We need a wind-up tin drummer robot for collectors: it walks on its own two feet, beats a drum with one hand and a cymbal with the other, and has a radar dish on its head that you can turn and that stays put. It's for adults, on a dry shelf or a smooth table. Our customer is a big gift brand that takes 50,000 a year and reopens the price every January, so aim for a works cost of 5 euros and leave us room to give a little away each year.

Their box allows 130 mm of height, whichever way the dish is turned, and 100 g with the key. No more than six turns of the key should give at least 10 seconds of play and 300 mm of walking. They already stock spare keys for a 2.5 mm square, so it has to take those. People will pick it up by a hand or by the drum, so reckon with 2 N at either place. They'll also give the key a last hard twist when it's fully wound, say 0.45 N m, and press the edge of the dish with a fingertip, which is about 0.018 N m at its mounting.

We're a pressed-metal toy works. We can't get ready-printed sheet, so colour goes on after forming. Assembly is bench hands with small presses: nobody has time to tune toys one by one, and we have no soldering line.

---

**What the brief fixes**

At 100 g the robot weighs under 1 N, so the hard load is the key: 0.45 N m against a fully wound spring. The 300 mm walk and the six turns set the gearing. The cost aim and untuned assembly call for few pieces, no adjusters, and fits set by shoulders.

**1. Walking: one crank, two legs, one fixed rod**

A leg rocked on a fixed hip never lifts, so both soles drag. Instead each leg plate hangs on an eccentric with 1.5 mm throw and has a slot on a rod 18 mm above. The two eccentrics stand half a turn apart, so one foot lifts while the other pushes.

- The sole is 24.9 mm below the crank, so each foot travels 2 × 1.5 × (18 + 24.9)/18 = 7.15 mm. Two feet give 14.3 mm a turn.
- On one foot the robot would fall inward, because each sole starts 7.85 mm from the middle. Two prongs on each sole therefore reach 4.2 mm past the centre line. As the feet pass they are about 3 mm apart in height, so the prongs clear.
- Drum and cymbal, an estimated 7 g, sit 31 mm ahead of the crank and shift the balance 7 × 31/79 = 2.7 mm forward. The spring goes behind the crank, and the front prongs stay at least 8 mm ahead of it.

**2. Spring and gearing**

The mainspring is a strip 5.4 × 0.2 × 580 mm.

- Wound tight at 1400 MPa it gives 1400 × 5.4 × 0.2²/6 = 50 N mm.
- Its rate is 8 N mm a turn. Five turns of the key on top of 1.25 left in the spring reach that figure.
- A 48-tooth wheel on an 8-tooth pinion gives 6:1, so 30 crank turns and 30 × 14.3 = 429 mm without slip. At 4:1 the walk would be 286 mm, which is too short.
- Lifting the robot takes up to 0.78 N × 1.5 mm = 1.2 N mm at the crank. The spring gives 50/6 = 8.3 wound and 10/6 = 1.7 run down, before friction and the arms' small share. At 10:1 the last figure would be 1.0, and the toy would stop early.

The tight coil is the winding stop. Its outer turn runs about 6.3 mm from the axis, so the hard twist pulls 450/6.3 = 71 N; I allow 80 N. The strip ends in a riveted eye round the same rod that guides the legs.

**3. Holding the pace**

A friction brake would change with oil and with a torque that falls fivefold. An air vane is far too weak: two blades 13 × 15 mm at 540 rpm absorb less than 0.1 mW, while the spring delivers about 0.94 J over 15 s, or 63 mW. So a 36-tooth wheel on the crankshaft drives a ten-point star at 4.5:1, and the star rattles a steel pallet whose inertia sets the speed. I estimate two crank turns a second, or four steps.

**4. Two arms that strike in different directions**

The cymbal lies flat, so the right arm swings about a cross shaft. A snail cam lifts it 9° and drops it. The lever only rests on its cam, so the arm can also be raised by hand.

The drum's faces look sideways. A left arm on the same kind of shaft would only sweep past the face, so it swings about an upright pivot. Its cam draws it back and a wire spring throws it 19.5° to the drum. The stick lands while the arm's tail is still about 0.5 mm clear of the cam's foot, so the drum takes the blow without adjustment. The tail is spring steel and bends if somebody holds the hand. Both sticks are close-wound coils that give as they strike.

**5. Shells without screws**

Body and head are about 11,000 mm² of sheet. At 0.25 mm that is 22 g; at 0.5 mm it would add 22 g and use up the mass limit. Sheet of 0.25 mm cannot hold even one full turn of a small screw thread, so the shells close with folded tabs. That also saves screws and driving time. The shells are DC01 steel, tinned and painted after forming. Motor plates, leg plates and arm plates are 0.5 mm, zinc plated.

**6. A dish that stays where it is put**

Mast and dish each turn against a bowed washer. A turned brass spigot butts on a collar and so sets the washer's squeeze; nobody adjusts it. The mast is 1.6 mm steel wire: 18 N mm/(π × 1.6³/32) = 45 MPa at the dish, while drawn low-carbon wire yields at about 300 MPa.

**7. Fewer pieces in the motor**

Crankshaft, pinion and second wheel are one zinc die casting. Star, pinion and shaft are one acetal moulding, and so is each eccentric with its arm cam. At 50,000 a year I expect the moulds to cost less than pressing and aligning separate pieces. Shafts run in plain punched holes with 0.1 mm play, lightly oiled.

**Making**

- Shells, plates, great wheel, pallet, lever and bracket: press dies. Flat gears and plates suit blanking, and the drawn shells have rounded edges.
- Pins, studs, arbor and key barrel: cold-headed wire, so each is a row of round steps, with squares where it must drive.
- Collars, hubs, knob and stick tips: free-cutting brass, turned from bar.
- Springs, sticks, click and rocker: spring steel.
- Bought: one DIN 6799 clip for a 3.2 mm groove, one eye rivet, two hinge rivets, two wave washers.
- There are no cables or electrics.

**Assembly**

1. Load pallet, star, crankshaft, arbor with great wheel and click, guide rod and spring into the frame. Fit the cover and fold the frame's three tabs over it.
2. Hang the legs, push on the eccentrics, spin the crank's ends over and press on the rod's rings.
3. Build the left arm's hinge on the bench and rivet it to the cover.
4. Build the cymbal on the drum and the drum on the body front, then close front and back round the motor.
5. Tab on the head, then the left side, and build up the left arm outside it.
6. Rivet the right arm, shaft and lever through the right side on the bench. Tab that side on last and try the walk.

Folded tabs bear little re-bending, so the motor is not meant for service.

**Check against the brief**

- Height 130 mm: met; about 114 mm as set, 117 mm with the dish at its steepest.
- Mass 100 g: to be tested; 79 g with the key is an estimate.
- Six turns of the key: met, with five.
- 300 mm: to be tested; 429 mm is the figure without slip.
- 10 seconds: to be tested; I estimate 15.
- Spare keys: to be tested. The 2.5 mm square is there, 5 mm long with its point, but a key's stem must pass a 6 mm hole and reach beyond the right arm.
- 0.45 N m on the key: to be tested. The 2 mm brass rod sees up to 80 × 3.25 × 10.45/13.7 = 198 N mm, or 250 MPa, which needs work-hardened wire.
- 2 N at a hand or the drum: to be tested. Sideways, an arm plate is only 0.5 mm thick, so it relies on its tabbed shell.
- Fingertip on the dish: to be tested; the wire is fine, the thin dome and dish are less certain.
- Dish stays where it is put: to be tested; I estimate that each washer holds with 2 N mm.
- No soldering: met; every fixed join is folded, riveted, pressed or crimped.
- 5 euros: not costed, so neither the aim nor room for a yearly price cut is shown. Pieces, tools and bench time must be costed before release. Tabs, one-piece mouldings and press work serve it.

Trade-offs: there is no stop lever, and holding the key holds the motor. Little torque is left at the end of a run, so a rough table will stop it early. The thin shells dent under a hand's full force.

design.py (build123d, millimetres) builds the pieces and their assembly, and ends with product, the parts list, where each made piece names the folder of its shop programs. Its other words: bodies: what moves as one, the first standing still; joins: how the copies of a body hold; joints: a tree, each at 0 in the pose drawn; after: joints that move first; holds_by: the pair that keeps a setting, or hand, or load; flexible: thin and springy; stops: copies that meet at the end of a range; loops: pins that close a linkage; couples: gears, screws, belts and cables; followers: pushed along until they touch; springs: their two ends; order: each copy with the way it comes from, and how far; show: about six seconds of the product at work; along: threaded on before the wire is fixed; beside: lies by the product; flexes: a piece that bends as the hinge; pushed: stays until it is moved on; bends: pressed aside as the other moves; yearly: how many are made in a year; spec: the ratings, loads, sizes and flows of such a product; drives: what moves each axis. Part 1 of 3:

FILE: design.py
"""Wind-up tin drummer robot. It faces -y; +x is its own left."""
from functools import cache
from math import acos, asin, atan2, cos, degrees, hypot, pi, radians, sin, sqrt, tan

from build123d import *


def polar(r, angle):
    return r * cos(radians(angle)), r * sin(radians(angle))


X, Y, Z = Vector(1, 0, 0), Vector(0, 1, 0), Vector(0, 0, 1)

# Sheet, tabs and fits
TIN = 0.25  # tinplate of all shells
PLATE = 0.5  # motor, legs, arm plates, drum bracket
TAB_W, TAB_LAP, SLOT_PLAY = 2.4, 1.6, 0.1
PLAY = 0.1  # of a pin in its punched hole
LEAD = 0.2  # lead-in of pins and bores

# Body
BODY_W, BODY_Z0, BODY_Z1, BELLY_Y, BACK_Y = 43, 19, 62.8, -18, 17.5
WAIST_Z, CHEST_LEAN, LAP_Z, LAP_LEAN, BACK_CUT = 42.3, 20, 24.8, 40, 3.5
RIM_W, RIM_R, RIM_GAP, RIM_TAB_W, TONGUE_L, TONGUE_W = 2.7, 0.5, 0.2, 2, 8.4, 1.2
RIM_TAB_RISE, RIM_TAB_LAP, RIM_SLOT = 0.25, 0.85, 1.25  # the slot reaches past the flat tab's tip, which swings down through it
SEAM_Y, CROTCH_W, CROTCH_Z, LIP_Z0, LIP_Z1, CROTCH_TAB_W = -3, 14.2, 17.7, 16.6, 18.8, 3
NOTCH_X, NOTCH_W = 16, 0.8
EMBOSS_H, EMBOSS_R = 0.5, 0.5
EMBOSSES = [(0, 13.2, 16.2, 10.6), (-12.6, 10.2, 4.9, 15), (12.6, 10.2, 4.9, 15)]  # meter panel and grilles: x, up the chest, width, height
BODY = [(BACK_Y - BACK_CUT, BODY_Z1), (BELLY_Y + (BODY_Z1 - WAIST_Z) * tan(radians(CHEST_LEAN)), BODY_Z1), (BELLY_Y, WAIST_Z), (BELLY_Y, LAP_Z),
        (BELLY_Y + (LAP_Z - BODY_Z0) * tan(radians(LAP_LEAN)), BODY_Z0), (BACK_Y - BACK_CUT, BODY_Z0), (BACK_Y, BODY_Z0 + BACK_CUT), (BACK_Y, BODY_Z1 - BACK_CUT)]
TOP, CHEST, BELLY, LAP, UNDER, RUMP, BACK, NAPE = range(8)  # the sides of that outline
FRONT_TABS = [(TOP, 4.3), (CHEST, 5), (CHEST, 16.6), (BELLY, 9.2), (LAP, 3.6)]  # side, and how far along it
BACK_TABS = [(TOP, 18.5), (BACK, 9), (BACK, 28)]
BAND_X, RIM_X = BODY_W / 2 - TIN - RIM_R, BODY_W / 2 - RIM_W
SHOULDER_Y, SHOULDER_Z, LEFT_HOLE, RIGHT_HOLE, KEY_HOLE = 4.4, 46.4, 8, 5.8, 6  # the key hole is in the right side

# Neck and head
NECK_W, NECK_D, NECK_H, NECK_WINDOW = 27.8, 18.2, 2.7, (18, 14.4)
NECK_FEET_Y = (-5.5, 5.5)
HEAD_W, HEAD_D, HEAD_H, HEAD_R, HEAD_EDGE_R, HEAD_LIP, HEAD_NOTCH, HEAD_MITRE = 30.6, 20.8, 21.8, 1.4, 0.7, 2.8, 0.9, 0.3
NECK_Z = BODY_Z1 - TIN
HEAD_Z = NECK_Z + NECK_H
GOGGLES = [(-13, 7.7, 1.5), (-4, 7.7, 1.5), (0, 11.4, 0.4), (4, 7.7, 1.5), (13, 7.7, 1.5), (13, 20.4, 1.5), (-13, 20.4, 1.5)]
VISOR = [(-9.9, 10.8, 0.4), (-4.6, 10.8, 0.4), (0, 15.1, 1.5), (4.6, 10.8, 0.4), (9.9, 10.8, 0.4), (9.9, 17.3, 0.4), (-9.9, 17.3, 0.4)]
MOUTH = [(-12.8, 2, 1.4), (12.8, 2, 1.4), (12.8, 6.7, 1.4), (3.3, 6.7, 0.5), (0, 10.3, 1.4), (-3.3, 6.7, 0.5), (-12.8, 6.7, 1.4)]
RELIEF = [(-0.3, -0.3), (0.35, 0.35), (0.75, 0.6), (1.2, 0.7)]  # flank of the face's embossing: inward, outward
CAP_W, CAP_D, CAP_H, CAP_R, CAP_EDGE_R, CAP_TAB_X, CAP_TAB_W = 29.4, 19.6, 2.6, 1.5, 0.9, 7.8, 3
CAP_SEAM, CAP_FOOT_W = 0.5, 4  # the rim stands off the head on the shoulders of its tabs
DOME_D, DOME_H, DOME_OVAL, DOME_FLAT = 22.4, 5.2, 0.77, 0.3
EAR_Y, EAR_Z, EAR_D, EAR_H, EAR_R, EAR_DOME_D, EAR_DOME_H = 1.5, 11.2, 12.2, 3.2, 0.9, 9.4, 2.4

# Radar dish
MAST_D, MAST_H, MAST_R, MAST_BEND, MAST_ARM, MAST_TURN = 1.6, 4.8, 3, 72, 1.8, 24
DISH_L, DISH_W, DISH_T, DISH_SPHERE, DISH_ROLL, DISH_TURN = 30.6, 16.6, 0.4, 80, 33, 68
DISH_WINDOWS = [[(1.2, 2.4, 0.5), (4, 1.5, 0.5), (4, 5.7, 0.5), (1.2, 5.9, 0.5)], [(6, 1.4, 0.5), (8.8, 1.3, 0.5), (8.8, 5, 0.5), (6, 5.5, 0.5)],
                [(11, 0.9, 0.35), (13.9, 0.9, 0.35), (11, 4, 0.35)]]  # of one quarter
HUB_D, HUB_H, HUB_R, HUB_SINK, HUB_SINK_H, BUSH_D, BUSH_H = 5, 2.2, 0.7, 2.4, 0.4, 3.2, 0.6
SPIGOT_D, MAST_COLLAR_D, MAST_COLLAR_H = 2.4, 3.6, 1.2
WASHER_D, WASHER_T, WASHER_BOW_R, WASHER_GAP = 4.6, 0.1, 6, 0.35  # behind the dish and under the dome
DOME_Z = HEAD_Z + HEAD_H + CAP_H + DOME_H

# Drum and cymbal
DRUM_D, DRUM_W, DRUM_R, DRUM_Z, LID_H, DRUM_TAB_W, DRUM_TAB_LAP = 27.2, 11, 1.7, 32.6, 2.6, 3, 3
DRUM_TABS = (60, 180, 300)
CUP_H, LID_D = DRUM_W - DRUM_R, DRUM_D + 2 * TIN + 0.04
DRUM_Y = BELLY_Y + TIN - DRUM_D / 2
BRACKET_SPAN, BRACKET_W = 6, 4
CYMBAL_D, CYMBAL_T, CYMBAL_H, CYMBAL_Z, BELL_D, BELL_TOP_D, BRIM_RISE = 26, 0.3, 4.9, 55.7, 17, 6, 0.8
POST_D, POST_HEAD_D, POST_HEAD_H, COLLAR_D, COLLAR_H, KNOB_D, KNOB_H, KNOB_R, PRESS_BORE = 2, 4, 0.8, 4, 1.2, 5.8, 3.8, 1.7, 1.95
CYMBAL_SPRING_D, CYMBAL_SPRING_WIRE, KNOB_SEAT_D, KNOB_CONE = 3.3, 0.3, 3.2, 0.3  # the cymbal rocks under the knob's coned face
COLLAR_Z = DRUM_Z + DRUM_D / 2
POST_Z = DRUM_Z + sqrt((DRUM_D / 2 - TIN) ** 2 - (POST_HEAD_D / 2) ** 2)
POST_L = CYMBAL_Z + KNOB_H - POST_Z
CYMBAL_SPRING_L = CYMBAL_Z - CYMBAL_T - COLLAR_Z - COLLAR_H

# Arms, drawn from the shoulder with x toward the hand and z outward
ARM_X, ARM_REACH, UPPER_ARM, ELBOW_DROP = 25, 34.8, 21.4, 35
SHOULDER_D, ELBOW_D, HAND_D, UPPER_W, FORE_W = 16.2, 13, 13, 9.2, 8.4
SHOULDER_H, ELBOW_H, HAND_H, LINK_H, ARM_R, ARM_ROOT_R, PLATE_LEDGE, ARM_TAB_LAP = 6, 5.7, 4.9, 4.5, 1.2, 0.6, 0.3, 1.3
CLAW_DEEP, CLAW_SPREAD, CLAW_R, CLAW_ROOT_R, CLAW_TAB_L, CLAW_TAB_LEAN = 3.25, 42, 1.4, 0.5, 2.4, 35
ELBOW, HAND = polar(UPPER_ARM, -ELBOW_DROP), (ARM_REACH, 0)
FOREARM = degrees(atan2(-ELBOW[1], ARM_REACH - ELBOW[0]))
ARM_TABS = [((0, 0), SHOULDER_D / 2, 110), (ELBOW, ELBOW_D / 2, -90), (HAND, CLAW_DEEP, FOREARM)]  # centre, radius, direction
RIGHT_LIFT, LEFT_DROOP, LEFT_SWING = 8.5, 13, 11
STICK_D, STICK_WIRE, LEFT_STICK_L, RIGHT_STICK_L, STICK_BEND = 2.6, 0.4, 11.4, 13.4, 10
STUD_COLLAR_D, STUD_COLLAR_H, STUD_NOSE_D, STUD_NOSE_L, STICK_GAP = 3, 0.6, 1.86, 3, 0.3
TIP_L, TIP_D, TIP_NECK_D, TIP_NECK_L, TIP_WIDEST, TIP_BORE, TIP_DEEP = 5.4, 5.3, 4.1, 1.7, 3.4, 2.5, 2.2
SQUARE, SQUARE_D, SQUARE_HEAD_D, HOLE_R, TENON_D, RIVET_D, RIVET_H = 2.4, 3, 3.6, 0.25, 1.8, 2.6, 0.35

# Legs, drawn from the eccentric's centre
LEG_X, LEG_Y, LEG_L, LEG_W, HIP_R, LEG_TOP_R, SHIN_Y = 7.35, 0, 24.9, 12.6, 4.8, 2.1, 1.6
THROW, GUIDE_RISE, ROD_D, ECCENTRIC_D, ECCENTRIC_LEAD, FLANGE_D, FLANGE_H = 1.5, 18, 2, 6.4, 0.1, 8, 0.8
SOLE_L, SOLE_LEDGE, PRONG_Y, PRONG_W, PRONG_X, FOOT_TAB_Y = 34, 0.3, 12, 3, 4.2, (-7.6, 9.2)
FOOT_W, TOE_R, HEEL_R = 13.8, 4.6, 3.4
FOOT_ROWS = [(1, 0, 0, 0, 0), (3.2, 0.15, 0.5, 0.15, 10), (5.2, 0.55, 1.8, 0.55, 25), (6.6, 1.2, 3.7, 1.2, 45), (7.4, 2.1, 5.8, 2.1, 68), (7.7, 3.1, 8, 3.1, 90)]  # height, side, toe, heel, slope
FOOT_H, FOOT_L = FOOT_ROWS[-1][0], SOLE_L - 2 * SOLE_LEDGE
FOOT_X = PLATE + 0.3 + FOOT_W / 2
SHIN_W, SHIN_D, SHIN_H, SHIN_R, SHIN_TAB_Z, SHIN_TAB_W = 7.9, 9.4, 11.5, 1.2, 3.4, 3
LEG_SWING = degrees(atan2(THROW, GUIDE_RISE))
CRANK_Z = LEG_L * cos(radians(LEG_SWING)) + SOLE_L / 2 * sin(radians(LEG_SWING))
ROD_Z = CRANK_Z + GUIDE_RISE

# Spring motor, places as (y, z). 5 turns of the key wind it tight, for 50 N mm and up to 30 double steps of 14 mm, about 2 a second
MOTOR_X, MOTOR_FRONT, MOTOR_BACK, MOTOR_NECK, MOTOR_STEP_Z, LUG_W, LUG_H = 6.6, -13.6, 16.4, -7.5, 38, 4, 1.2
PILLAR_W, PILLAR_TAB_W, COIL_LUG_L, TOE_L, TOE_H, MOTOR_TOP_Z = 6, 3, 5.5, 3, 1.1, 55
BEAD_Z, BEAD_L, BEAD_W, BEAD_R, BEAD_H = 19.6, 5, 0.9, 0.4, 0.2  # each leg slides on a bead, which keeps it on its eccentric
HIP_WINDOW = [(3.5, 20.5, 1), (9, 20.5, 1), (12.5, 24.5, 1), (12.5, 30, 1), (3.5, 30, 1)]
FRAME_WINDOWS = [HIP_WINDOW, [(7.5, 40, 1), (12.8, 40, 1), (12.8, 52.5, 1), (1, 52.5, 1), (-2, 58, 1), (-5, 58, 1), (-5, 49.5, 1), (7.5, 49.5, 1)],
                 [(-10.5, 22.5, 1), (-3.5, 21, 1), (-3.5, 27.5, 1), (-10.5, 27.5, 1)], [(-3, 30, 1), (2, 32, 1), (2, 41, 1), (-3, 41, 1)]]
COVER_WINDOWS = [HIP_WINDOW, *FRAME_WINDOWS[2:], [(-5, 48.5, 1), (2, 48.5, 1), (2, 52, 1), (-2, 58, 1), (-5, 58, 1)]]
PILLARS = [(MOTOR_FRONT, 30), (MOTOR_BACK, 26.5), (MOTOR_BACK, 50)]
MODULE, PRESSURE, SHIFT, GREAT_TEETH, SECOND_TEETH, PINION_TEETH = 0.4, 20, 0.4, 48, 36, 8
GREAT_TOOTH, WHEEL_TOOTH, PINION_TOOTH = (-SHIFT, 1.1, 0.08), (-SHIFT, 1, 0.08), (SHIFT, 0.8, 0.02)  # shift, addendum, backlash
ARBOR_WAY, ESCAPE_WAY, PALLET_WAY, PALLET_SPAN = 53, 145, 82, 7
CRANK, ROD, SHOULDER = Vector(LEG_Y, CRANK_Z), Vector(LEG_Y, ROD_Z), Vector(SHOULDER_Y, SHOULDER_Z)
ARBOR = CRANK + Vector(polar(MODULE * (GREAT_TEETH + PINION_TEETH) / 2, ARBOR_WAY))
ESCAPE = CRANK + Vector(polar(MODULE * (SECOND_TEETH + PINION_TEETH) / 2, ESCAPE_WAY))
PALLET = ESCAPE + Vector(polar(PALLET_SPAN, PALLET_WAY))
OUTER_X, INNER_X, END_X = MOTOR_X + PLATE, MOTOR_X - 0.15, MOTOR_X + 2 * PLATE  # outer faces of the plates, shoulders and ends of the shafts
GREAT_X, GREAT_T, GREAT_SEAT_D, ARBOR_COLLAR_D, ARBOR_COLLAR_H = -2.5, 0.8, 5.2, 6.2, 1
KEY_SQUARE, ARBOR_X, KEY_SQUARE_L, ARBOR_POINT_D, ARBOR_D, CORE_D, ARBOR_END_D, ARBOR_SLOT = 2.5, -20, 5, 1.3, 3.2, 4, 3, 0.6
CLICK_T, CLICK_R, CLICK_W, CLICK_HUB_R, CLICK_ROOT, CLICK_END, CLICK_TIP, CLICK_DIP, CLICK_WINDOWS = 0.3, 5.5, 1.2, 3.6, 5.6, 2, 1.9, 20, 6
SPRING_X, SPRING_W, SPRING_T, SPRING_R, SPRING_HALVES, SPRING_BEND_R = 0.9, 5.4, 0.2, 2.38, 34, 0.9
INNER_HALVES, INNER_PITCH, OUTER_PITCH = 14, 0.33, 0.45  # let down, the outer turns open further than the inner ones
EYE_TURN, EYE_LAP, EYE_GAP, EYE_RIVET, ROD_COLLAR_D, ROD_COLLAR_H = 45, 3, 0.02, (1, 1.8, 0.6), 3.2, 0.8  # rivet: shank, head, its height
WIND_TURNS, SPRING_PRELOAD = 5, 1.25  # turns of the key until the coil is tight, and turns that are left in the spring when the toy stops
SHAFT_D, PINION_W, STAR_SHAFT_D = 1.5, 3, 2.4
SECOND_X, SECOND_W, SECOND_WEB, SECOND_RIM_R, SECOND_BOSS_R, CRANK_PINION_W = -4.4, 1.4, 0.8, 5.8, 2.3, 2.4
CRANK_D, CRANK_BODY_D, CRANK_HUB_D, CRANK_END_D, CRANK_FLAT, CRANK_PRESS, CRANK_HEAD_D = 2.2, 2.4, 3.2, 1.8, 0.55, 0.05, 2.4
STAR_TEETH, STAR_R, STAR_ROOT_R, STAR_W, STAR_BOSS_D, STAR_BOSS_H, PIN_BODY_D = 10, 4.7, 3.1, 1.5, 3.2, 0.2, 2.1
PALLET_T, PALLET_TIP_R, PALLET_POINT, PALLET_HORN, PALLET_WING, PALLET_TOP = 1.2, 0.3, 4, 28, 6.2, 4
CLIP = (3.2, 7, 0.6)  # DIN 6799 for a shaft of 4: groove, outside, thickness
RING_D = 3.4
RING_X = LEG_X + PLATE + 0.15  # where eccentric flanges and rings hold the legs
CLICK_X = GREAT_X + GREAT_T

# Arm drives
CAM_HIGH, CAM_LOW, CAM_W, CAM_TOP, CAM_TIP, CAM_LEAN, CAM_TIP_R = 5.6, 2.4, 3, 10, -80, 8, 0.3  # angles from the eccentric's throw
CAM_POCKET_D, CAM_POCKET_R, CAM_POCKETS = 2.2, 3.3, (-50, 5)
LEVER_X, LEVER_T, LEVER_L, LEVER_HUB_R, LEVER_W, LEVER_TOE_W, LEVER_SQUARE, LEVER_SEAT_D = -10.8, 0.8, 20.6, 3, 3.4, 2, 2.5, 3.2
SHOULDER_SHAFT_D, SHAFT_NECK_D, SHAFT_BODY_D, STAKE_L, STAKE_H = 2, 2.5, 3.6, 1, 0.25
SHAFT_STUB_D, SHAFT_COLLAR_D, SHAFT_COLLAR_H, SHAFT_PLAY = 5, 7, 0.8, 0.2
STUB_D, STUB_FLANGE_D, STUB_FLANGE_H, STUB_BORE = 3.6, 5.6, 1, 1.6
PIVOT_X, PIVOT_Y, PIVOT_D, PIVOT_EAR_R, PIVOT_NECK_D, PIVOT_NECK_H, PIVOT_HEAD_D, PIVOT_HEAD_H = 18.5, 0, 2.5, 2.3, 3, 2.6, 4.6, 0.7
ROCKER_T, ROCKER_X, ROCKER_H, ROCKER_BACK, ROCKER_HORN_R = 0.4, -4, 10.2, 7.2, 1.1
TAIL_X, TAIL_W, TAIL_END_W, TAIL_PAST = -8.7, 2.8, 1.2, 0.6
HINGE_T, HINGE_Y, HINGE_PLAY, HINGE_RIVET, HINGE_RIVETS = 0.6, (6.2, 13.2), 0.25, (1.5, 2.6, 0.9), [(10.4, 45.6), (10.4, 49.4)]
RETURN_WIRE, RETURN_R, RETURN_PITCH, RETURN_COILS, RETURN_PRELOAD, RETURN_HOLE = 0.3, 1.8, 0.4, 4, 50, 0.8
ROCKER_HOOK, HINGE_HOOK = Vector(-0.8, -4.5), Vector(-5, 5)  # holes for the return spring's ends, from the pivot

KEY_T, KEY_WING_D, KEY_WING_X, KEY_WING_Y, KEY_EYE_D, KEY_ROOT_W = 0.8, 15, 13, 11, 7, 6
BARREL_D, BARREL_L, BARREL_GRIP, SOCKET_L, SOCKET_MOUTH, DIMPLE_D, DIMPLE_H = 4.8, 18, 3.6, 6, 4, 1.4, 0.3


# ---------------------------------------------------------------- sketches that many pieces use

def outline(corners):
    """A polygon of corners (x, y) or (x, y, radius)."""
    edges, ends = [], []
    for (x, y, *radius), (a, b) in zip(corners, turns(corners)):
        run = radius[0] * tan(radians(a.get_angle(b) / 2)) if radius else 0
        ends.append((Vector(x, y) - a * run, Vector(x, y) + b * run))
        if run:
            edges.append(Edge.make_tangent_arc(ends[-1][0], a, ends[-1][1]))
    edges += [Edge.make_line(p[1], q[0]) for p, q in zip(ends, ends[1:] + ends[:1]) if (p[1] - q[0]).length > 1e-6]
    return filled(edges)


def filled(edges):
    face = Face(Wire(edges))
    return face if face.normal_at().Z > 0 else -face


def turns(points):
    """The directions before and after each point of a closed run."""
    spots = [Vector(p[:2]) for p in points]
    ways = [(b - a).normalized() for a, b in zip(spots, spots[1:] + spots[:1])]
    return list(zip(ways[-1:] + ways[:-1], ways))


def shifted(points, by, closed=True):
    """The corners of a parallel run, to the left of the given one."""
    ways = turns(points)
    if not closed:
        ways[0], ways[-1] = (ways[0][1],) * 2, (ways[-1][0],) * 2
    moved = []
    for (x, y, *radius), (a, b) in zip(points, ways):
        mitre = (a + b) * (by / (1 + a.dot(b)))
        moved.append((x - mitre.Y, y + mitre.X, *[r - by if a.cross(b).Z > 0 else r + by for r in radius]))
    return moved


def folded(path, t, r=None):
    """The section of a sheet that lies to the left of a path; r, or a corner's third number, is the inner bend radius."""
    bends = [(*p[:2], (p[2] if len(p) > 2 else r or t) + t * (a.cross(b).Z > 0)) for p, (a, b) in list(zip(path, turns(path)))[1:-1]]
    face = [path[0], *bends, path[-1]]
    return outline(face + shifted(face, t, closed=False)[::-1])


def facing(origin, x, y):
    return Plane(origin, x_dir=x, z_dir=x.cross(y))


def tab(root, way, turn, rise, closed, lap=TAB_LAP, t=TIN):
    """The section of a tab: from its root it rises along way, and once it is closed it laps over toward turn."""
    path = [(0, -t), (rise + t, -t), (rise + t, lap)] if closed else [(0, -t), (rise + lap - t + pi / 2 * t, -t)]
    return facing(root, way, turn) * folded(path, t, t / 2)


def curved_tab(centre, d, angle, way, rise, closed, lap=TAB_LAP):
    """Section, axis and arc of a tab on the rim of a round wall."""
    arc = degrees(2 * TAB_W / d)
    out = Vector(polar(1, angle - arc / 2))
    return tab(Vector(centre) + out * (d / 2 - TIN), way, -out, rise, closed, lap), Axis(centre, Z), arc


def slot_for(width, t=TIN):
    return t + 2 * SLOT_PLAY, width + 4 * SLOT_PLAY


def steps(start, lengths):
    """The half section (r, z) of a pin from (diameter, where it ends), with a lead-in at both ends."""
    side, z = [], start
    for d, end in lengths:
        side += [(d / 2, z), (d / 2, end)]
        z = end
    r0, r1 = side[0][0], side[-1][0]
    return [(0, start), (r0 - LEAD, start), (r0, start + LEAD), *side[1:-1], (r1, z - LEAD), (r1 - LEAD, z), (0, z)]


def half(corners):
    return Plane.XZ * outline(corners)


def outside_square(side, z):
    """What lies round a square seat."""
    with BuildSketch(Plane.XY.offset(z)) as ring:
        Circle(2 * side)
        Rectangle(side, side, mode=Mode.SUBTRACT)
    return ring.sketch


def square_area(side, d):
    """The section of a square seat whose corners are rounded off to the diameter d."""
    angle = acos(side / d)
    return pi * d ** 2 / 4 - d ** 2 * (angle - sin(angle) * cos(angle))


def tail_length(area, head_d, head_h=RIVET_H):
    """How much of a tenon goes into its riveted head."""
    return pi * head_d ** 2 / 4 * head_h / area


# ---------------------------------------------------------------- body

def panel(side):
    """The outer face of the body's band on one side of its outline: x across, y up the front."""
    start, end = Vector(0, *BODY[side]), Vector(0, *BODY[(side + 1) % len(BODY)])
    return facing(end, X, (start - end).normalized()).offset(-TIN)


def rim_slots(side, along):
    """The two T-shaped slots that take a tab of each side plate."""
    x = RIM_X - RIM_TAB_RISE + SLOT_PLAY - RIM_SLOT / 2
    with BuildSketch(panel(side)) as slots:
        with Locations((-x, along), (x, along)):
            Rectangle(RIM_SLOT, slot_for(RIM_TAB_W)[1])
        with Locations((-(x + NOTCH_X) / 2, along), ((x + NOTCH_X) / 2, along)):
            RectangleRounded(x - NOTCH_X, NOTCH_W, NOTCH_W / 3)
    return slots.sketch


def top_slots(feet_y):
    """Slots for the neck's feet, and half of those for the motor's lugs."""
    with BuildSketch(Plane.XY.offset(NECK_Z)) as slots:
        with Locations((0, feet_y)), GridLocations(NECK_WINDOW[0] - 3 * TIN, 0, 2, 1):
            Rectangle(*slot_for(TAB_W))
        with Locations((0, SEAM_Y)), GridLocations(2 * MOTOR_X + PLATE, 0, 2, 1):
            Rectangle(PLATE + SLOT_PLAY, LUG_W + SLOT_PLAY)
    return slots.sketch


def emboss(x, y, width, height, lower):
    """Foot and top of a raised field on the chest, with flanks at 45 degrees."""
    sections = []
    for rise, grow in ((0, EMBOSS_H), (EMBOSS_H, 0)):
        with BuildSketch(panel(CHEST).offset(rise - lower)) as section:
            with Locations((x, y)):
                RectangleRounded(width + 2 * grow, height + 2 * grow, EMBOSS_R + grow)
        sections.append(section.sketch)
    return sections


BAND = shifted(BODY, TIN)
LIP_Y = BAND[LAP][0] + (BAND[LAP][1] - LIP_Z1) * tan(radians(LAP_LEAN))
RUMP_Y = BAND[BACK][0] - (BAND[BACK][1] - CROTCH_Z)


def make_body_front(embossed=True):
    with BuildPart() as front:
        path = [(SEAM_Y, NECK_Z), (*BAND[CHEST], 1.5), (*BAND[BELLY], 1.5), (*BAND[LAP], 1), (LIP_Y, LIP_Z1), (LIP_Y, LIP_Z0)]
        extrude(Plane.YZ * folded(path, TIN), BAND_X, both=True)
        with BuildSketch(panel(LAP)):  # room for the legs beside the crotch
            with Locations((0, 0.6 - BODY_W / 2)):
                Rectangle(BODY_W, BODY_W)
                Rectangle(CROTCH_W, BODY_W, mode=Mode.SUBTRACT)
        extrude(amount=3, both=True, mode=Mode.SUBTRACT)
        with BuildSketch(Plane.XZ.offset(-LIP_Y)):
            with Locations((0, CROTCH_Z + TIN / 2)):
                Rectangle(*slot_for(CROTCH_TAB_W), rotation=90)
        extrude(amount=1, both=True, mode=Mode.SUBTRACT)
        for side, along in FRONT_TABS:
            extrude(rim_slots(side, along), -TIN, mode=Mode.SUBTRACT)
        extrude(top_slots(NECK_FEET_Y[0]), -TIN, mode=Mode.SUBTRACT)
        with BuildSketch(Plane.XZ.offset(-BAND[BELLY][0])):  # slots for the drum bracket
            with Locations((0, DRUM_Z)), GridLocations(0, BRACKET_SPAN + PLATE, 1, 2):
                Rectangle(*slot_for(BRACKET_W, PLATE), rotation=90)
        extrude(amount=-TIN, mode=Mode.SUBTRACT)
        for field in EMBOSSES if embossed else ():
            loft(emboss(*field, 0))
            loft(emboss(*field, TIN), mode=Mode.SUBTRACT)
    return front.part


def make_body_back(closed=True):
    with BuildPart() as back:
        path = [(LIP_Y + TIN, CROTCH_Z), (RUMP_Y, CROTCH_Z), BAND[BACK], BAND[NAPE], BAND[TOP], (SEAM_Y, NECK_Z)]
        extrude(Plane.YZ * folded(path, TIN, 0.8), BAND_X, both=True)
        with BuildSketch(panel(RUMP)):
            with Locations((0, hypot(BACK_CUT, BACK_CUT) - 0.6 + BODY_W / 2)):
                Rectangle(BODY_W, BODY_W)
                Rectangle(CROTCH_W, BODY_W, mode=Mode.SUBTRACT)
        extrude(amount=BODY_W, both=True, mode=Mode.SUBTRACT)
        with BuildSketch(Plane.XY.offset(CROTCH_Z)):  # the crotch's nose goes between the toes of the motor
            with Locations((0, LIP_Y + TIN)):
                Rectangle(BODY_W, 2 * TOE_L + 0.6)
                Rectangle(2 * MOTOR_X - SLOT_PLAY, BODY_W, mode=Mode.SUBTRACT)
        extrude(amount=TIN, mode=Mode.SUBTRACT)
        for side, along in BACK_TABS:
            extrude(rim_slots(side, along), -TIN, mode=Mode.SUBTRACT)
        extrude(top_slots(NECK_FEET_Y[1]), -TIN, mode=Mode.SUBTRACT)
        extrude(tab((0, LIP_Y + TIN, CROTCH_Z), -Y, -Z, TIN, closed, lap=1.1), CROTCH_TAB_W / 2, both=True)
    return back.part


def side_plate(shoulder_hole, closed):
    edge = RIM_R + TIN
    wall = shifted(BODY, edge)
    with BuildPart() as plate:
        extrude(Plane.YZ.offset(BODY_W / 2) * outline(wall), -TIN)
        for side in range(len(BODY)):  # a folded rim on each edge
            start, end, out = Vector(0, *wall[side]), Vector(0, *wall[(side + 1) % len(wall)]), panel(side).z_dir
            rim = folded([(edge, RIM_X), (edge, BODY_W / 2), (-TIN, BODY_W / 2)], TIN, RIM_R)
            extrude(facing((start + end) / 2, out, X) * rim, (end - start).length / 2 - RIM_GAP, both=True)
        for side, along in FRONT_TABS + BACK_TABS:
            extrude(tab(panel(side).from_local_coords((RIM_X, along)), -X, -panel(side).z_dir, RIM_TAB_RISE, closed, RIM_TAB_LAP), RIM_TAB_W / 2, both=True)
        with BuildSketch(panel(CHEST)):  # the long tongue between the chest's tabs
            with Locations((RIM_X, sum(along for side, along in FRONT_TABS if side == CHEST) / 2)):
                RectangleRounded(2 * TONGUE_W, TONGUE_L, 0.5)
        extrude(amount=TIN)
        with BuildSketch(Plane.YZ):
            with Locations((SHOULDER_Y, SHOULDER_Z)):
                Circle(shoulder_hole / 2)
        extrude(amount=BODY_W, mode=Mode.SUBTRACT)
    return plate.part


def make_left_side(closed=True):
    return side_plate(LEFT_HOLE, closed)


def make_right_side(closed=True):
    with BuildPart() as plate:
        add(side_plate(RIGHT_HOLE, closed))
        mirror(about=Plane.YZ, mode=Mode.REPLACE)
        with BuildSketch(Plane.YZ):
            with Locations(ARBOR):
                Circle(KEY_HOLE / 2)
        extrude(amount=-BODY_W, mode=Mode.SUBTRACT)
    return plate.part


# ---------------------------------------------------------------- head

def rim_tabs(width, depth, places):
    """Root and inward direction of the tabs on the inner faces of a rectangular rim: ends, front and back."""
    ends = [(Vector(s * (width / 2 - TIN), 0), -X * s) for s in (-1, 1)]
    return ends + [(Vector(x, s * (depth / 2 - TIN)), -Y * s) for s in (-1, 1) for x in places]


CAP_TABS, NECK_TABS = rim_tabs(CAP_W, CAP_D, (-CAP_TAB_X, CAP_TAB_X)), rim_tabs(NECK_W, NECK_D, (0,))


def lip_slots(tabs, width, z):
    with BuildSketch(Plane.XY.offset(z)) as slots:
        for root, inward in tabs:
            with Locations(root - inward * TIN / 2):
                Rectangle(*slot_for(width), rotation=90 * abs(inward.Y))
    return slots.sketch


def make_neck(closed=True):
    edge = 2 * TIN
    with BuildPart() as neck:
        with BuildSketch():
            Rectangle(NECK_W - 2 * edge, NECK_D - 2 * edge)
            Rectangle(*NECK_WINDOW, mode=Mode.SUBTRACT)
        extrude(amount=TIN)
        for out, reach, length in ((X, NECK_W, NECK_D), (-X, NECK_W, NECK_D), (Y, NECK_D, NECK_W), (-Y, NECK_D, NECK_W)):
            wall = folded([(reach / 2 - 2 * edge, 0), (reach / 2, 0), (reach / 2, NECK_H)], TIN)
            extrude(facing((0, 0, 0), out, Z) * wall, length / 2 - edge, both=True)
        for root, inward in NECK_TABS:
            extrude(tab(root + Z * NECK_H, Z, inward, TIN, closed), TAB_W / 2, both=True)
        for out in (X, -X):  # four feet, turned down from the window's edges
            for y in NECK_FEET_Y:
                x = NECK_WINDOW[0] / 2
                extrude(facing(Y * y, out, Z) * folded([(x + edge, TIN), (x - edge, TIN), (x - edge, -TIN)], TIN), TAB_W / 2, both=True)
                extrude(tab(out * (x - TIN) + Y * y - Z * TIN, -Z, out, TIN / 2, closed), TAB_W / 2, both=True)
    return neck.part


def relief(corners, lower, way=1):
    """Sections up the flank of an embossed field of the face."""
    return [Plane.XZ.offset(HEAD_D / 2 - lower + rise) * outline(shifted(corners, way * run)) for run, rise in RELIEF]


def face_relief(lower):
    """Goggles and mouth as they stand out of the face (0), or as they are sunk into its back (TIN)."""
    with BuildPart() as fields:
        loft(relief(GOGGLES, lower))
        loft(relief(VISOR, lower, -1), mode=Mode.SUBTRACT)
        loft(relief(MOUTH, lower))
        split(bisect_by=Plane.XZ.offset(HEAD_D / 2 - TIN))
    return fields.part


def ear_slots():
    with BuildSketch(Plane.YZ) as slots:
        with Locations((EAR_Y, EAR_Z)), GridLocations(0, EAR_D - TIN, 1, 2):
            Rectangle(*slot_for(TAB_W), rotation=90)
    return slots.sketch


def make_head(embossed=True, pierced=True):
    """One strip, notched at the corners: its lips are folded first, and then its sides."""
    x, y, back = HEAD_W / 2, HEAD_D / 2, HEAD_D / 2 - TIN - SLOT_PLAY
    with BuildPart() as head:
        walls = folded([(-x, back), (-x, -y), (x, -y), (x, back)], TIN, HEAD_R - TIN)
        extrude(Plane.XY.offset(HEAD_NOTCH) * walls, HEAD_H - 2 * HEAD_NOTCH)
        for out, reach, start, end in ((-Y, y, X * (HEAD_R - x), X * (x - HEAD_R)), *[(X * s, x, Y * (HEAD_R - y), Y * back) for s in (-1, 1)]):
            lips = folded([(reach - HEAD_LIP, 0), (reach, 0), (reach, HEAD_H), (reach - HEAD_LIP, HEAD_H)], TIN, HEAD_EDGE_R - TIN)
            extrude(facing((start + end) / 2, out, Z) * lips, (end - start).length / 2, both=True)
        with BuildSketch():  # the lips meet in mitres
            for s in (-1, 1):
                with Locations((s * (x - HEAD_LIP), HEAD_LIP - y)):
                    Rectangle(2 * HEAD_LIP - 1, HEAD_MITRE, rotation=-45 * s)
        extrude(amount=HEAD_H, mode=Mode.SUBTRACT)
        if pierced:
            extrude(lip_slots(CAP_TABS, CAP_TAB_W, HEAD_H), -1, mode=Mode.SUBTRACT)
            extrude(lip_slots(NECK_TABS, TAB_W, 0), 1, mode=Mode.SUBTRACT)
            extrude(ear_slots(), HEAD_W, both=True, mode=Mode.SUBTRACT)
        if embossed:
            add(face_relief(0))
            add(face_relief(TIN), mode=Mode.SUBTRACT)
    return head.part


def make_head_back():
    y, x, r = HEAD_D / 2, HEAD_W / 2 - TIN, TIN / 2
    with BuildPart() as back:
        lips = folded([(y - HEAD_LIP, 0), (y, 0), (y, HEAD_H), (y - HEAD_LIP, HEAD_H)], TIN, r)
        extrude(Plane.YZ * lips, HEAD_W / 2 - HEAD_LIP - SLOT_PLAY, both=True)
        wings = folded([(x, y - HEAD_LIP), (x, y), (-x, y), (-x, y - HEAD_LIP)], TIN)
        extrude(Plane.XY.offset(HEAD_H / 2) * wings, HEAD_H / 2 - HEAD_EDGE_R, both=True)
        with BuildSketch(Plane.XY.offset(HEAD_H)):  # the cap's slots run right through the bend
            with Locations(*[root - Y * SLOT_PLAY for root, _ in CAP_TABS[-2:]]):
                Rectangle(slot_for(CAP_TAB_W)[1], 2, align=(Align.CENTER, Align.MIN))
        extrude(amount=-3 * TIN, mode=Mode.SUBTRACT)
        extrude(lip_slots(NECK_TABS[-1:], TAB_W, 0), 1, mode=Mode.SUBTRACT)
    return back.part


def dome(base_d, height, inset, z):
    """Half section of a spherical cap that stands at z."""
    radius = (base_d ** 2 / 4 + height ** 2) / (2 * height)
    with BuildSketch(Plane.XZ) as section:
        with Locations((0, z + height - radius)):
            Circle(radius - inset)
        with Locations((0, z - inset - 0.2)):
            Rectangle(radius, radius, align=Align.MIN, mode=Mode.INTERSECT)
    return section.sketch


@cache
def cap_form(inset):
    """The outside or inside of the cap, running out past its rim."""
    with BuildPart() as crown:
        revolve(dome(DOME_D, DOME_H + DOME_FLAT, inset, CAP_H), Axis.Z)
        scale(by=(1, DOME_OVAL, 1), about=(0, 0, 0))
        split(bisect_by=Plane.XY.offset(CAP_H + DOME_H - inset), keep=Keep.BOTTOM)
    with BuildPart() as form:
        with BuildSketch(Plane.XY.offset(CAP_H - inset)):
            RectangleRounded(CAP_W - 2 * inset, CAP_D - 2 * inset, CAP_R - inset)
        extrude(amount=-CAP_H - 3)
        fillet(form.edges().group_by(Axis.Z)[-1], CAP_EDGE_R - inset)
        add(crown)
    return form.part


def make_head_cap(closed=True, pierced=True):
    with BuildPart() as cap:
        add(cap_form(0))
        add(cap_form(TIN), mode=Mode.SUBTRACT)
        split(bisect_by=Plane.XY)
        with BuildSketch():
            Rectangle(2 * CAP_W, 2 * CAP_D)
            for root, inward in CAP_TABS:
                with Locations(root):
                    Rectangle(1, CAP_FOOT_W, rotation=90 * abs(inward.Y), mode=Mode.SUBTRACT)
        extrude(amount=CAP_SEAM, mode=Mode.SUBTRACT)
        if pierced:
            Hole((SPIGOT_D + PLAY) / 2)
        for root, inward in CAP_TABS:
            extrude(tab(root, -Z, inward, TIN, closed), CAP_TAB_W / 2, both=True)
    return cap.part


@cache
def ear_form(inset):
    with BuildPart() as form:
        revolve(half([(0, -3 - inset), (EAR_D / 2 - inset, -3 - inset), (EAR_D / 2 - inset, EAR_H - inset, EAR_R - inset), (0, EAR_H - inset)]), Axis.Z)
        revolve(dome(EAR_DOME_D, EAR_DOME_H, inset, EAR_H), Axis.Z)
    return form.part


def make_ear(closed=True):
    with BuildPart() as ear:
        add(ear_form(0))
        add(ear_form(TIN), mode=Mode.SUBTRACT)
        split(bisect_by=Plane.XY)
        for angle in (90, -90):
            revolve(*curved_tab((0, 0, 0), EAR_D, angle, -Z, TIN, closed))
    return ear.part


# ---------------------------------------------------------------- radar dish

MAST_WAY = Vector(0, -sin(radians(MAST_BEND)), cos(radians(MAST_BEND)))
DISH_SEAT = Plane(Vector(0, -MAST_R * (1 - MAST_WAY.Z), MAST_H - MAST_R * MAST_WAY.Y) + MAST_WAY * MAST_ARM, x_dir=X, z_dir=MAST_WAY)
HUB_SPIGOT, BUSH_SPIGOT = DISH_T + WASHER_GAP, TIN + WASHER_GAP  # each butts on a collar, and so sets its washer's squeeze
MAST_FOOT, MAST_NOSE = BUSH_SPIGOT + MAST_COLLAR_H + LEAD, DISH_T + HUB_H - LEAD


def make_mast():
    with BuildPart() as mast:
        with BuildLine(Plane.YZ):
            stem = Line((0, -MAST_FOOT), (0, MAST_H))
            knee = JernArc(stem @ 1, (0, 1), MAST_R, MAST_BEND)
            PolarLine(knee @ 1, MAST_ARM + MAST_NOSE, 90 + MAST_BEND)
        with BuildSketch(Plane.XY.offset(-MAST_FOOT)):
            Circle(MAST_D / 2)
        sweep()
        chamfer(mast.faces().filter_by(GeomType.PLANE).edges(), LEAD)
    return mast.part


def make_mast_bush():
    with BuildPart() as bush:
        revolve(half([(0, -BUSH_SPIGOT), (SPIGOT_D / 2, -BUSH_SPIGOT), (SPIGOT_D / 2, 0), (BUSH_D / 2, 0), (BUSH_D / 2, BUSH_H, BUSH_H / 2), (0, BUSH_H)]), Axis.Z)
        Hole(MAST_D / 2)
    return bush.part


def make_mast_collar():
    with BuildPart() as collar:
        revolve(half(steps(0, [(MAST_COLLAR_D, MAST_COLLAR_H)])), Axis.Z)
        Hole(MAST_D / 2)
    return collar.part


def dish_section(z0, z1):
    """Half section between two spheres that cut the axis at z0 and z1, flat under the hub."""
    reach = DISH_L / 2 + 3
    sag = DISH_SPHERE - sqrt(DISH_SPHERE ** 2 - (reach - HUB_D / 2) ** 2)
    with BuildSketch(Plane.XZ) as section:
        with BuildLine():
            Polyline((HUB_D / 2, z0), (0, z0), (0, z1), (HUB_D / 2, z1))
            for z in (z0, z1):
                TangentArc((HUB_D / 2, z), (reach, z + sag), tangent=(1, 0))
            Line((reach, z0 + sag), (reach, z1 + sag))
        make_face()
    return section.sketch


def dish_windows():
    return [[(sx * x, sy * y, r) for x, y, r in window] for window in DISH_WINDOWS for sx in (-1, 1) for sy in (-1, 1)]


def make_dish():
    with BuildPart() as dish:
        revolve(dish_section(0, DISH_T), Axis.Z)
        with BuildSketch():
            Ellipse(DISH_L / 2, DISH_W / 2)
            Circle((SPIGOT_D + PLAY) / 2, mode=Mode.SUBTRACT)
            for window in dish_windows():
                add(outline(window), mode=Mode.SUBTRACT)
        extrude(amount=DISH_W, mode=Mode.INTERSECT)
    return dish.part


def make_friction_washer():
    """A bowed spring washer, drawn free: squeezed by 0.2 it gives 3.5 N, and holds the dish or the mast with 2 N mm."""
    with BuildPart() as washer:
        with BuildSketch(Plane.XZ):
            with Locations((0, WASHER_BOW_R)):
                Circle(WASHER_BOW_R)
                Circle(WASHER_BOW_R - WASHER_T, mode=Mode.SUBTRACT)
        extrude(amount=WASHER_D, both=True)
        Cylinder(WASHER_D / 2, WASHER_BOW_R, mode=Mode.INTERSECT)
        Hole((SPIGOT_D + PLAY) / 2)
    return washer.part


def make_dish_hub():
    with BuildPart() as hub:
        revolve(half([(0, -HUB_SPIGOT), (SPIGOT_D / 2, -HUB_SPIGOT), (SPIGOT_D / 2, 0), (HUB_D / 2, 0), (HUB_D / 2, HUB_H, HUB_R), (0, HUB_H)]), Axis.Z)
        with Locations((0, 0, HUB_H)):
            CounterBoreHole(MAST_D / 2, HUB_SINK / 2, HUB_SINK_H)
    return hub.part


# ---------------------------------------------------------------- drum and cymbal

@cache
def cup_form(d, inset, depth):
    """The outside or inside of a drum half that lies on z = 0 and runs out past its rim."""
    with BuildPart() as form:
        revolve(half([(0, inset), (d / 2 - inset, inset, DRUM_R - inset), (d / 2 - inset, depth + 6 + inset), (0, depth + 6 + inset)]), Axis.Z)
    return form.part


def bracket_slots():
    with BuildSketch(Plane.YZ) as slots:
        with Locations((0, DRUM_W / 2)), GridLocations(BRACKET_SPAN + PLATE, 0, 2, 1):
            Rectangle(*slot_for(BRACKET_W, PLATE))
    return slots.sketch

def make_drum(closed=True, pierced=True):
    r, top = DRUM_D / 2, DRUM_W + TIN
    tabs = [(r, top, TIN / 2), (r - TIN - DRUM_TAB_LAP, top)] if closed else [(r, DRUM_W + DRUM_TAB_LAP + TIN / 2)]
    with BuildPart() as drum:
        revolve(Plane.XZ * folded([(0, 0), (r, 0, DRUM_R - TIN), *tabs], TIN), Axis.Z)
        with BuildSketch(Plane.XY.offset(CUP_H)):  # the rim is cut back between the tabs
            Circle(DRUM_D)
            with PolarLocations(r, len(DRUM_TABS), DRUM_TABS[0]):
                Rectangle(r, DRUM_TAB_W, mode=Mode.SUBTRACT)
        extrude(amount=DRUM_W, mode=Mode.SUBTRACT)
        tip = Vector(tabs[-1][:2])
        fillet([e for e in drum.edges() if e.length < 1.1 * TIN and (Vector(hypot(e.center().X, e.center().Y), e.center().Z) - tip).length < TIN], 1.2)
        if pierced:
            extrude(bracket_slots(), DRUM_D, mode=Mode.SUBTRACT)
            with BuildSketch(Plane.XZ):
                with Locations((0, DRUM_W / 2)):
                    Circle((POST_D + PLAY) / 2)
            extrude(amount=-DRUM_D, mode=Mode.SUBTRACT)
    return drum.part


def lid_notches():
    with BuildSketch() as notches:
        with PolarLocations(DRUM_D / 2, len(DRUM_TABS), DRUM_TABS[0]):
            Rectangle(1.6, slot_for(DRUM_TAB_W)[1])
        with Locations((DRUM_D / 2, 0)):  # lets the drum itself seat on the belly
            Rectangle(1, BRACKET_SPAN + 0.4)
    return notches.sketch


def make_drum_lid():
    with BuildPart() as lid:
        add(cup_form(LID_D, 0, LID_H))
        add(cup_form(LID_D, TIN, LID_H), mode=Mode.SUBTRACT)
        split(bisect_by=Plane.XY.offset(LID_H), keep=Keep.BOTTOM)
        extrude(lid_notches(), LID_H, mode=Mode.SUBTRACT)
    return lid.part


BRACKET_Y = DRUM_Y + sqrt((DRUM_D / 2 - TIN) ** 2 - (BRACKET_SPAN / 2 - SLOT_PLAY) ** 2)


def make_drum_bracket(closed=True):
    z, root = BRACKET_SPAN / 2 + PLATE, PLATE
    with BuildPart() as bracket:
        extrude(Plane.YZ * folded([(root, z), (-PLATE, z), (-PLATE, -z), (root, -z)], PLATE, PLATE / 2), BRACKET_W / 2, both=True)
        for out in (Z, -Z):
            extrude(tab(Y * root + out * BRACKET_SPAN / 2, Y, -out, BELLY_Y + 2 * TIN - BRACKET_Y - root, closed, 2.2, PLATE), BRACKET_W / 2, both=True)
    return bracket.part


def make_cymbal(pierced=True):
    knee = BRIM_RISE - CYMBAL_H
    top = [(CYMBAL_D / 2 + 1, -CYMBAL_H - 2 * BRIM_RISE / (CYMBAL_D - BELL_D)), (BELL_D / 2, knee, 1), (BELL_D / 2 - 2.6, knee + 2.7, 7), (BELL_TOP_D / 2, 0, 1.5), (0, 0)]
    with BuildPart() as cymbal:
        revolve(Plane.XZ * folded(top, CYMBAL_T), Axis.Z)
        Cylinder(CYMBAL_D / 2, 3 * CYMBAL_H, mode=Mode.INTERSECT)
        if pierced:
            Hole((POST_D + 3 * PLAY) / 2)
    return cymbal.part


POST = steps(-POST_HEAD_H, [(POST_HEAD_D, 0), (POST_D, POST_L)])


def make_cymbal_post():
    with BuildPart() as post:
        revolve(half(POST), Axis.Z)
    return post.part


def make_post_collar():
    with BuildPart() as collar:
        revolve(half(steps(0, [(COLLAR_D, COLLAR_H)])), Axis.Z)
        Hole(PRESS_BORE / 2)
    return collar.part


def make_cymbal_knob():
    with BuildPart() as knob:
        revolve(half([(0, 0), (KNOB_SEAT_D / 2, 0), (KNOB_D / 2, KNOB_CONE), (KNOB_D / 2, KNOB_H, KNOB_R), (0, KNOB_H)]), Axis.Z)
        Hole(PRESS_BORE / 2)
    return knob.part


def coil(d, wire, length):
    with BuildPart() as spring:
        with BuildSketch():
            Circle(d / 2)
            Circle(d / 2 - wire, mode=Mode.SUBTRACT)
        extrude(amount=length)
    return spring.part


def make_cymbal_spring():
    return coil(CYMBAL_SPRING_D, CYMBAL_SPRING_WIRE, CYMBAL_SPRING_L)


# ---------------------------------------------------------------- arms

def claw(inset):
    """The hand: a disc with a notch between two round fingers."""
    r, finger = HAND_D / 2 - inset, Vector(polar(HAND_D / 2 - CLAW_R, CLAW_SPREAD))
    y, floor = finger.Y - CLAW_R + inset, CLAW_DEEP - inset
    with BuildSketch() as hand:
        with BuildLine():
            ThreePointArc(polar(r, CLAW_SPREAD), (-r, 0), polar(r, -CLAW_SPREAD))
            for s in (-1, 1):
                TangentArc((finger.X, s * y), polar(r, s * CLAW_SPREAD), tangent=(1, 0))
            FilletPolyline((finger.X, y), (floor, y), (floor, -y), (finger.X, -y), radius=CLAW_ROOT_R + inset)
        make_face()
    return Location(HAND, FOREARM) * hand.sketch


def arm_fields(inset):
    """Hand, shoulder, elbow, upper arm and forearm: the outline and height of each."""
    fields = [(claw(inset), HAND_H)]
    for centre, d, height in (((0, 0), SHOULDER_D, SHOULDER_H), (ELBOW, ELBOW_D, ELBOW_H)):
        with BuildSketch() as disc:
            with Locations(centre):
                Circle(d / 2 - inset)
        fields.append((disc.sketch, height))
    for a, b, width in ((Vector(), Vector(ELBOW), UPPER_W), (Vector(ELBOW), Vector(HAND), FORE_W)):
        with BuildSketch() as link:
            with Locations((a + b) / 2):
                Rectangle((b - a).length, width - 2 * inset, rotation=degrees(atan2((b - a).Y, (b - a).X)))
        fields.append((link.sketch, LINK_H))
    return fields


@cache
def arm_form(inset):
    """The outside or inside of the right arm's shell, running out past its rim."""
    fields = arm_fields(inset)
    with BuildPart() as form:
        with BuildSketch(Plane.XY.offset(LINK_H - inset)):
            add([field for field, _ in fields])
        extrude(amount=-LINK_H - 4)
        fillet([e for e in form.edges().filter_by(Axis.Z) if min(abs(f.distance_to((e.center().X, e.center().Y, 0))) for f, _ in fields[3:]) < 1e-4], ARM_ROOT_R + inset)
        fillet(form.edges().group_by(Axis.Z)[-1], ARM_R - inset)
        for field, height in fields[:3]:
            with BuildPart():
                block = extrude(Pos(Z=height - inset) * field, -height - 4)
                fillet(block.edges().group_by(Axis.Z)[-1], ARM_R - inset)
    return form.part


def make_right_arm(closed=True):
    with BuildPart() as arm:
        add(arm_form(0))
        add(arm_form(TIN), mode=Mode.SUBTRACT)
        split(bisect_by=Plane.XY)
        for centre, radius, angle in ARM_TABS[:2]:
            revolve(*curved_tab((*centre, 0), 2 * radius, angle, -Z, PLATE, closed, lap=ARM_TAB_LAP))
        out = Vector(polar(1, FOREARM))  # the third tab lies between the fingers, and leans toward the stick
        knee, lean = Vector(PLATE + TIN / 2, -TIN), Vector(polar(CLAW_TAB_L, CLAW_TAB_LEAN))
        path = [(0, -TIN), tuple(knee)[:2], tuple(knee + lean)[:2]] if closed else [(0, -TIN), (knee.X + CLAW_TAB_L - TIN / 3, -TIN)]
        extrude(facing(Vector(HAND) + out * (CLAW_DEEP - TIN), -Z, -out) * folded(path, TIN, TIN / 2), TAB_W / 2, both=True)
    return arm.part


def make_left_arm(closed=True):
    with BuildPart() as arm:
        add(make_right_arm(closed))
        mirror(about=Plane.XZ, mode=Mode.REPLACE)
    return arm.part


def make_arm_plate():
    with BuildPart() as plate:
        with BuildSketch():
            for field, _ in arm_fields(-PLATE_LEDGE):
                add(field)
            for centre, radius, angle in ARM_TABS:
                with Locations(Location(centre, angle) * Pos(radius - TIN - 0.05 - SLOT_PLAY, 0)):
                    Rectangle(2, slot_for(TAB_W)[1], align=(Align.MIN, Align.CENTER), mode=Mode.SUBTRACT)
            RectangleRounded(SQUARE, SQUARE, HOLE_R, mode=Mode.SUBTRACT)
            with Locations(HAND):
                Circle(TENON_D / 2, mode=Mode.SUBTRACT)
        extrude(amount=PLATE)
    return plate.part


TENON_TAIL = tail_length(pi * TENON_D ** 2 / 4, RIVET_D)
STUD = steps(-PLATE - TENON_TAIL, [(TENON_D, 0), (STUD_COLLAR_D, STUD_COLLAR_H), (STUD_NOSE_D, STUD_COLLAR_H + STUD_NOSE_L)])


def stud_nose(bend):
    return Plane.XY.offset(STUD_COLLAR_H).rotated((0, bend, 0))


def stick_stud(bend, closed):
    with BuildPart() as stud:
        if closed:
            revolve(half(steps(-PLATE - RIVET_H, [(RIVET_D, -PLATE), (TENON_D, 0), (STUD_COLLAR_D, STUD_COLLAR_H)])), Axis.Z)
            nose = stud_nose(bend)
            revolve(nose * half(steps(-0.4, [(STUD_NOSE_D, STUD_NOSE_L)])), Axis(nose.origin, nose.z_dir))
        else:
            revolve(half(STUD), Axis.Z)
    return stud.part


def make_left_stud(closed=True):
    """The stick's coil grips its knurled nose"""
    return stick_stud(0, closed)


def make_right_stud(closed=True):
    """Its nose is bent up, to aim the stick over the cymbal."""
    return stick_stud(STICK_BEND, closed)


def make_left_stick():
    return coil(STICK_D, STICK_WIRE, LEFT_STICK_L)


def make_right_stick():
    return coil(STICK_D, STICK_WIRE, RIGHT_STICK_L)


def make_stick_tip():
    with BuildPart() as tip:
        with BuildSketch(Plane.XZ):
            with BuildLine():
                Polyline((0, TIP_L), (0, 0), (TIP_NECK_D / 2, 0), (TIP_NECK_D / 2, TIP_NECK_L), (TIP_D / 2, TIP_WIDEST))
                TangentArc((0, TIP_L), (TIP_D / 2, TIP_WIDEST), tangent=(1, 0))
            make_face()
        revolve(axis=Axis.Z)
        Cylinder(TIP_BORE / 2, 2 * TIP_DEEP, mode=Mode.SUBTRACT)
    return tip.part


# ---------------------------------------------------------------- legs

@cache
def foot_form(inset):
    """The outside or inside of a foot, running out past its rim."""
    sections = []
    for z, side, toe, heel, slope in FOOT_ROWS:
        across, down = polar(inset, slope)
        x, front, back = FOOT_W / 2 - side - across, toe + across - FOOT_L / 2, FOOT_L / 2 - heel - across
        r0, r1 = TOE_R - 0.6 * side - across, HEEL_R - 0.6 * side - across
        sections.append(Pos(Z=z - down) * outline([(-x, front, r0), (x, front, r0), (x, back, r1), (-x, back, r1)]))
    with BuildPart() as form:
        loft(sections)
        extrude(sections[0], -4 - inset)
    return form.part


def make_foot(closed=True):
    with BuildPart() as foot:
        add(foot_form(0))
        add(foot_form(TIN), mode=Mode.SUBTRACT)
        split(bisect_by=Plane.XY)
        for out in (X, -X):
            for y in FOOT_TAB_Y:
                extrude(tab(out * (FOOT_W / 2 - TIN) + Y * y, -Z, -out, PLATE, closed), TAB_W / 2, both=True)
    return foot.part


def make_shin(closed=True):
    y = SHIN_D / 2
    with BuildPart() as shin:
        extrude(folded([(0, -y), (SHIN_W, -y), (SHIN_W, y), (0, y)], TIN, SHIN_R), SHIN_H)
        for out in (Y, -Y):
            extrude(tab(out * (y - TIN) + Z * SHIN_TAB_Z, -X, -out, PLATE, closed, 2), SHIN_TAB_W / 2, both=True)
    return shin.part


def make_left_leg():
    """The plate, with its inner face at x = 0, and the sole folded out from it."""
    bend, ankle, hip = 1.5 * PLATE, -LEG_L + 1.5 * PLATE, -HIP_R - 1
    width, y0, y1 = FOOT_W + 2 * SOLE_LEDGE, SHIN_Y - LEG_W / 2, SHIN_Y + LEG_W / 2
    with BuildPart() as part:
        with BuildSketch(Plane.YZ):
            add(outline([(y0, ankle), (y1, ankle), (y1, hip, 2), (LEG_TOP_R, HIP_R + 1), (-LEG_TOP_R, HIP_R + 1), (y0, 0, 2)]))
            Circle(HIP_R)
            SlotCenterPoint((0, (GUIDE_RISE + THROW) / 2), (0, GUIDE_RISE + THROW), 2 * LEG_TOP_R)
            Circle(ECCENTRIC_D / 2 + PLAY, mode=Mode.SUBTRACT)
            with Locations((0, GUIDE_RISE)):
                SlotCenterToCenter(2 * THROW + 0.4, ROD_D + PLAY, rotation=90, mode=Mode.SUBTRACT)
            with Locations((SHIN_Y, PLATE + FOOT_H + SHIN_TAB_Z - LEG_L)), GridLocations(SHIN_D - TIN, 0, 2, 1):
                Rectangle(*slot_for(SHIN_TAB_W, 0.4), mode=Mode.SUBTRACT)
        extrude(amount=PLATE)
        fold = folded([(0, ankle + 1), (0, -LEG_L), (bend + 1, -LEG_L)], PLATE, PLATE / 2)
        extrude(Plane.XZ.offset(-SHIN_Y) * fold, LEG_W / 2, both=True)
        with BuildSketch(Plane.XY.offset(-LEG_L)):
            x0, x1, y = FOOT_X - width / 2, FOOT_X + width / 2, SOLE_L / 2
            add(outline([(x0, -y, TOE_R + SOLE_LEDGE), (x1, -y, TOE_R + SOLE_LEDGE), (x1, y, HEEL_R + SOLE_LEDGE), (x0, y, HEEL_R + SOLE_LEDGE)]))
            for y in (-PRONG_Y, PRONG_Y + 0.6):
                SlotCenterPoint((0, y), (PRONG_W / 2 - LEG_X - PRONG_X, y), PRONG_W)
            for y in FOOT_TAB_Y:
                with Locations((FOOT_X, y)), GridLocations(FOOT_W - 2 * TIN - 2 * SLOT_PLAY + 2, 0, 2, 1):
                    Rectangle(2, slot_for(TAB_W)[1], mode=Mode.SUBTRACT)
            with Locations((bend, sum(FOOT_TAB_Y) / 2)):
                Rectangle(2, FOOT_TAB_Y[1] - FOOT_TAB_Y[0], align=(Align.MAX, Align.CENTER), mode=Mode.SUBTRACT)
        extrude(amount=PLATE)
    return part.part


def make_right_leg():
    with BuildPart() as part:
        add(make_left_leg())
        mirror(about=Plane.YZ, mode=Mode.REPLACE)
    return part.part


# ---------------------------------------------------------------- key

def make_key_wings():
    with BuildPart() as wings:
        with BuildSketch():
            with Locations((KEY_WING_X, 0)), GridLocations(0, 2 * KEY_WING_Y, 1, 2):
                Circle(KEY_WING_D / 2)
            edge = [(0, KEY_ROOT_W / 2, 1), (BARREL_GRIP + 1, 5, 4), (KEY_WING_X - 5.6, KEY_WING_Y + 3), (KEY_WING_X + 6.4, KEY_WING_Y - 3)]
            add(outline(edge + [(KEY_WING_X + 3.5, 0, 10)] + [(p[0], -p[1], *p[2:]) for p in edge[::-1]]))
            with Locations((KEY_WING_X, 0)), GridLocations(0, 2 * KEY_WING_Y, 1, 2):
                Circle(KEY_EYE_D / 2, mode=Mode.SUBTRACT)
            with Locations((BARREL_GRIP / 2, 0)):
                Circle(DIMPLE_D / 2, mode=Mode.SUBTRACT)
        extrude(amount=KEY_T)
    return wings.part


SOCKET_CONE = (SOCKET_MOUTH - KEY_SQUARE) / 2  # a countersink that finds the arbor's point
BARREL = [(0, SOCKET_CONE - BARREL_L), (KEY_SQUARE / 2, SOCKET_CONE - BARREL_L), (SOCKET_MOUTH / 2, -BARREL_L), *steps(-BARREL_L, [(BARREL_D, BARREL_GRIP)])[1:]]


def make_key_barrel(closed=True):
    with BuildPart() as barrel:
        revolve(half(BARREL), Axis.Z)
        with BuildSketch(Plane.XY.offset(-BARREL_L)):  # fits the arbor's 2.5 square
            Rectangle(KEY_SQUARE + PLAY, KEY_SQUARE + PLAY)
        extrude(amount=SOCKET_L, mode=Mode.SUBTRACT)
        with BuildSketch():
            Rectangle(2 * BARREL_D, KEY_T)
        extrude(amount=BARREL_GRIP, mode=Mode.SUBTRACT)
        for out in (Y, -Y) if closed else ():  # each prong is dimpled into the wings' hole
            for reach, mode in ((KEY_T / 2, Mode.ADD), (BARREL_D / 2, Mode.SUBTRACT)):
                with BuildSketch(Plane(out * reach + Z * BARREL_GRIP / 2, z_dir=out)):
                    Circle(DIMPLE_D / 2)
                extrude(amount=-DIMPLE_H, mode=mode)
    return barrel.part


# ---------------------------------------------------------------- spring motor

def plate_outline(front, back, windows):
    """A motor plate: it stands on the crotch, hangs a toe down beside it, and enters the top of the body with a lug."""
    z0, z1, toe = CROTCH_Z + TIN, NECK_Z - TIN, LIP_Y + TIN
    y0, y1 = SEAM_Y - LUG_W / 2, SEAM_Y + LUG_W / 2
    top = [(back, MOTOR_TOP_Z, 1), (y1 + 5, MOTOR_TOP_Z, 1), (y1 + 2, z1, 1)]
    lug = [(y1, z1), (y1, z1 + LUG_H, 0.5), (y0, z1 + LUG_H, 0.5), (y0, z1)]
    foot = [(toe, z0 - TOE_H, 0.3), (toe + TOE_L, z0 - TOE_H, 0.3), (toe + TOE_L, z0)]
    with BuildSketch() as plate:
        add(outline([*foot, (RUMP_Y - 0.4, z0, 1), (back, z0 + back - RUMP_Y + 0.4, 1), *top, *lug, (MOTOR_NECK, z1, 1),
                     (MOTOR_NECK, MOTOR_STEP_Z + 2.6, 1), (front, MOTOR_STEP_Z, 1), (front, LAP_Z), (toe, LAP_Z - 3)]))
        for window in windows:
            add(outline(window), mode=Mode.SUBTRACT)
    return plate.sketch


def bearing_holes(arbor_d):
    with BuildSketch(Plane.YZ) as holes:
        for place, d in ((ARBOR, arbor_d), (CRANK, CRANK_D), (ESCAPE, SHAFT_D), (PALLET, SHAFT_D), (ROD, ROD_D), (SHOULDER, SHOULDER_SHAFT_D)):
            with Locations(place):
                Circle((d + PLAY) / 2)
    return holes.sketch


def bead(out, lower):
    """Foot and top of the bead under the hip, on the plate that faces out, with flanks at 45 degrees."""
    sections = []
    for rise, grow in ((0, BEAD_H), (BEAD_H, 0)):
        with BuildSketch(Plane(out * (OUTER_X + rise - lower) + Y * LEG_Y + Z * BEAD_Z, x_dir=Y, z_dir=out)) as section:
            RectangleRounded(BEAD_L + 2 * grow, BEAD_W + 2 * grow, BEAD_R + grow)
        sections.append(section.sketch)
    return sections
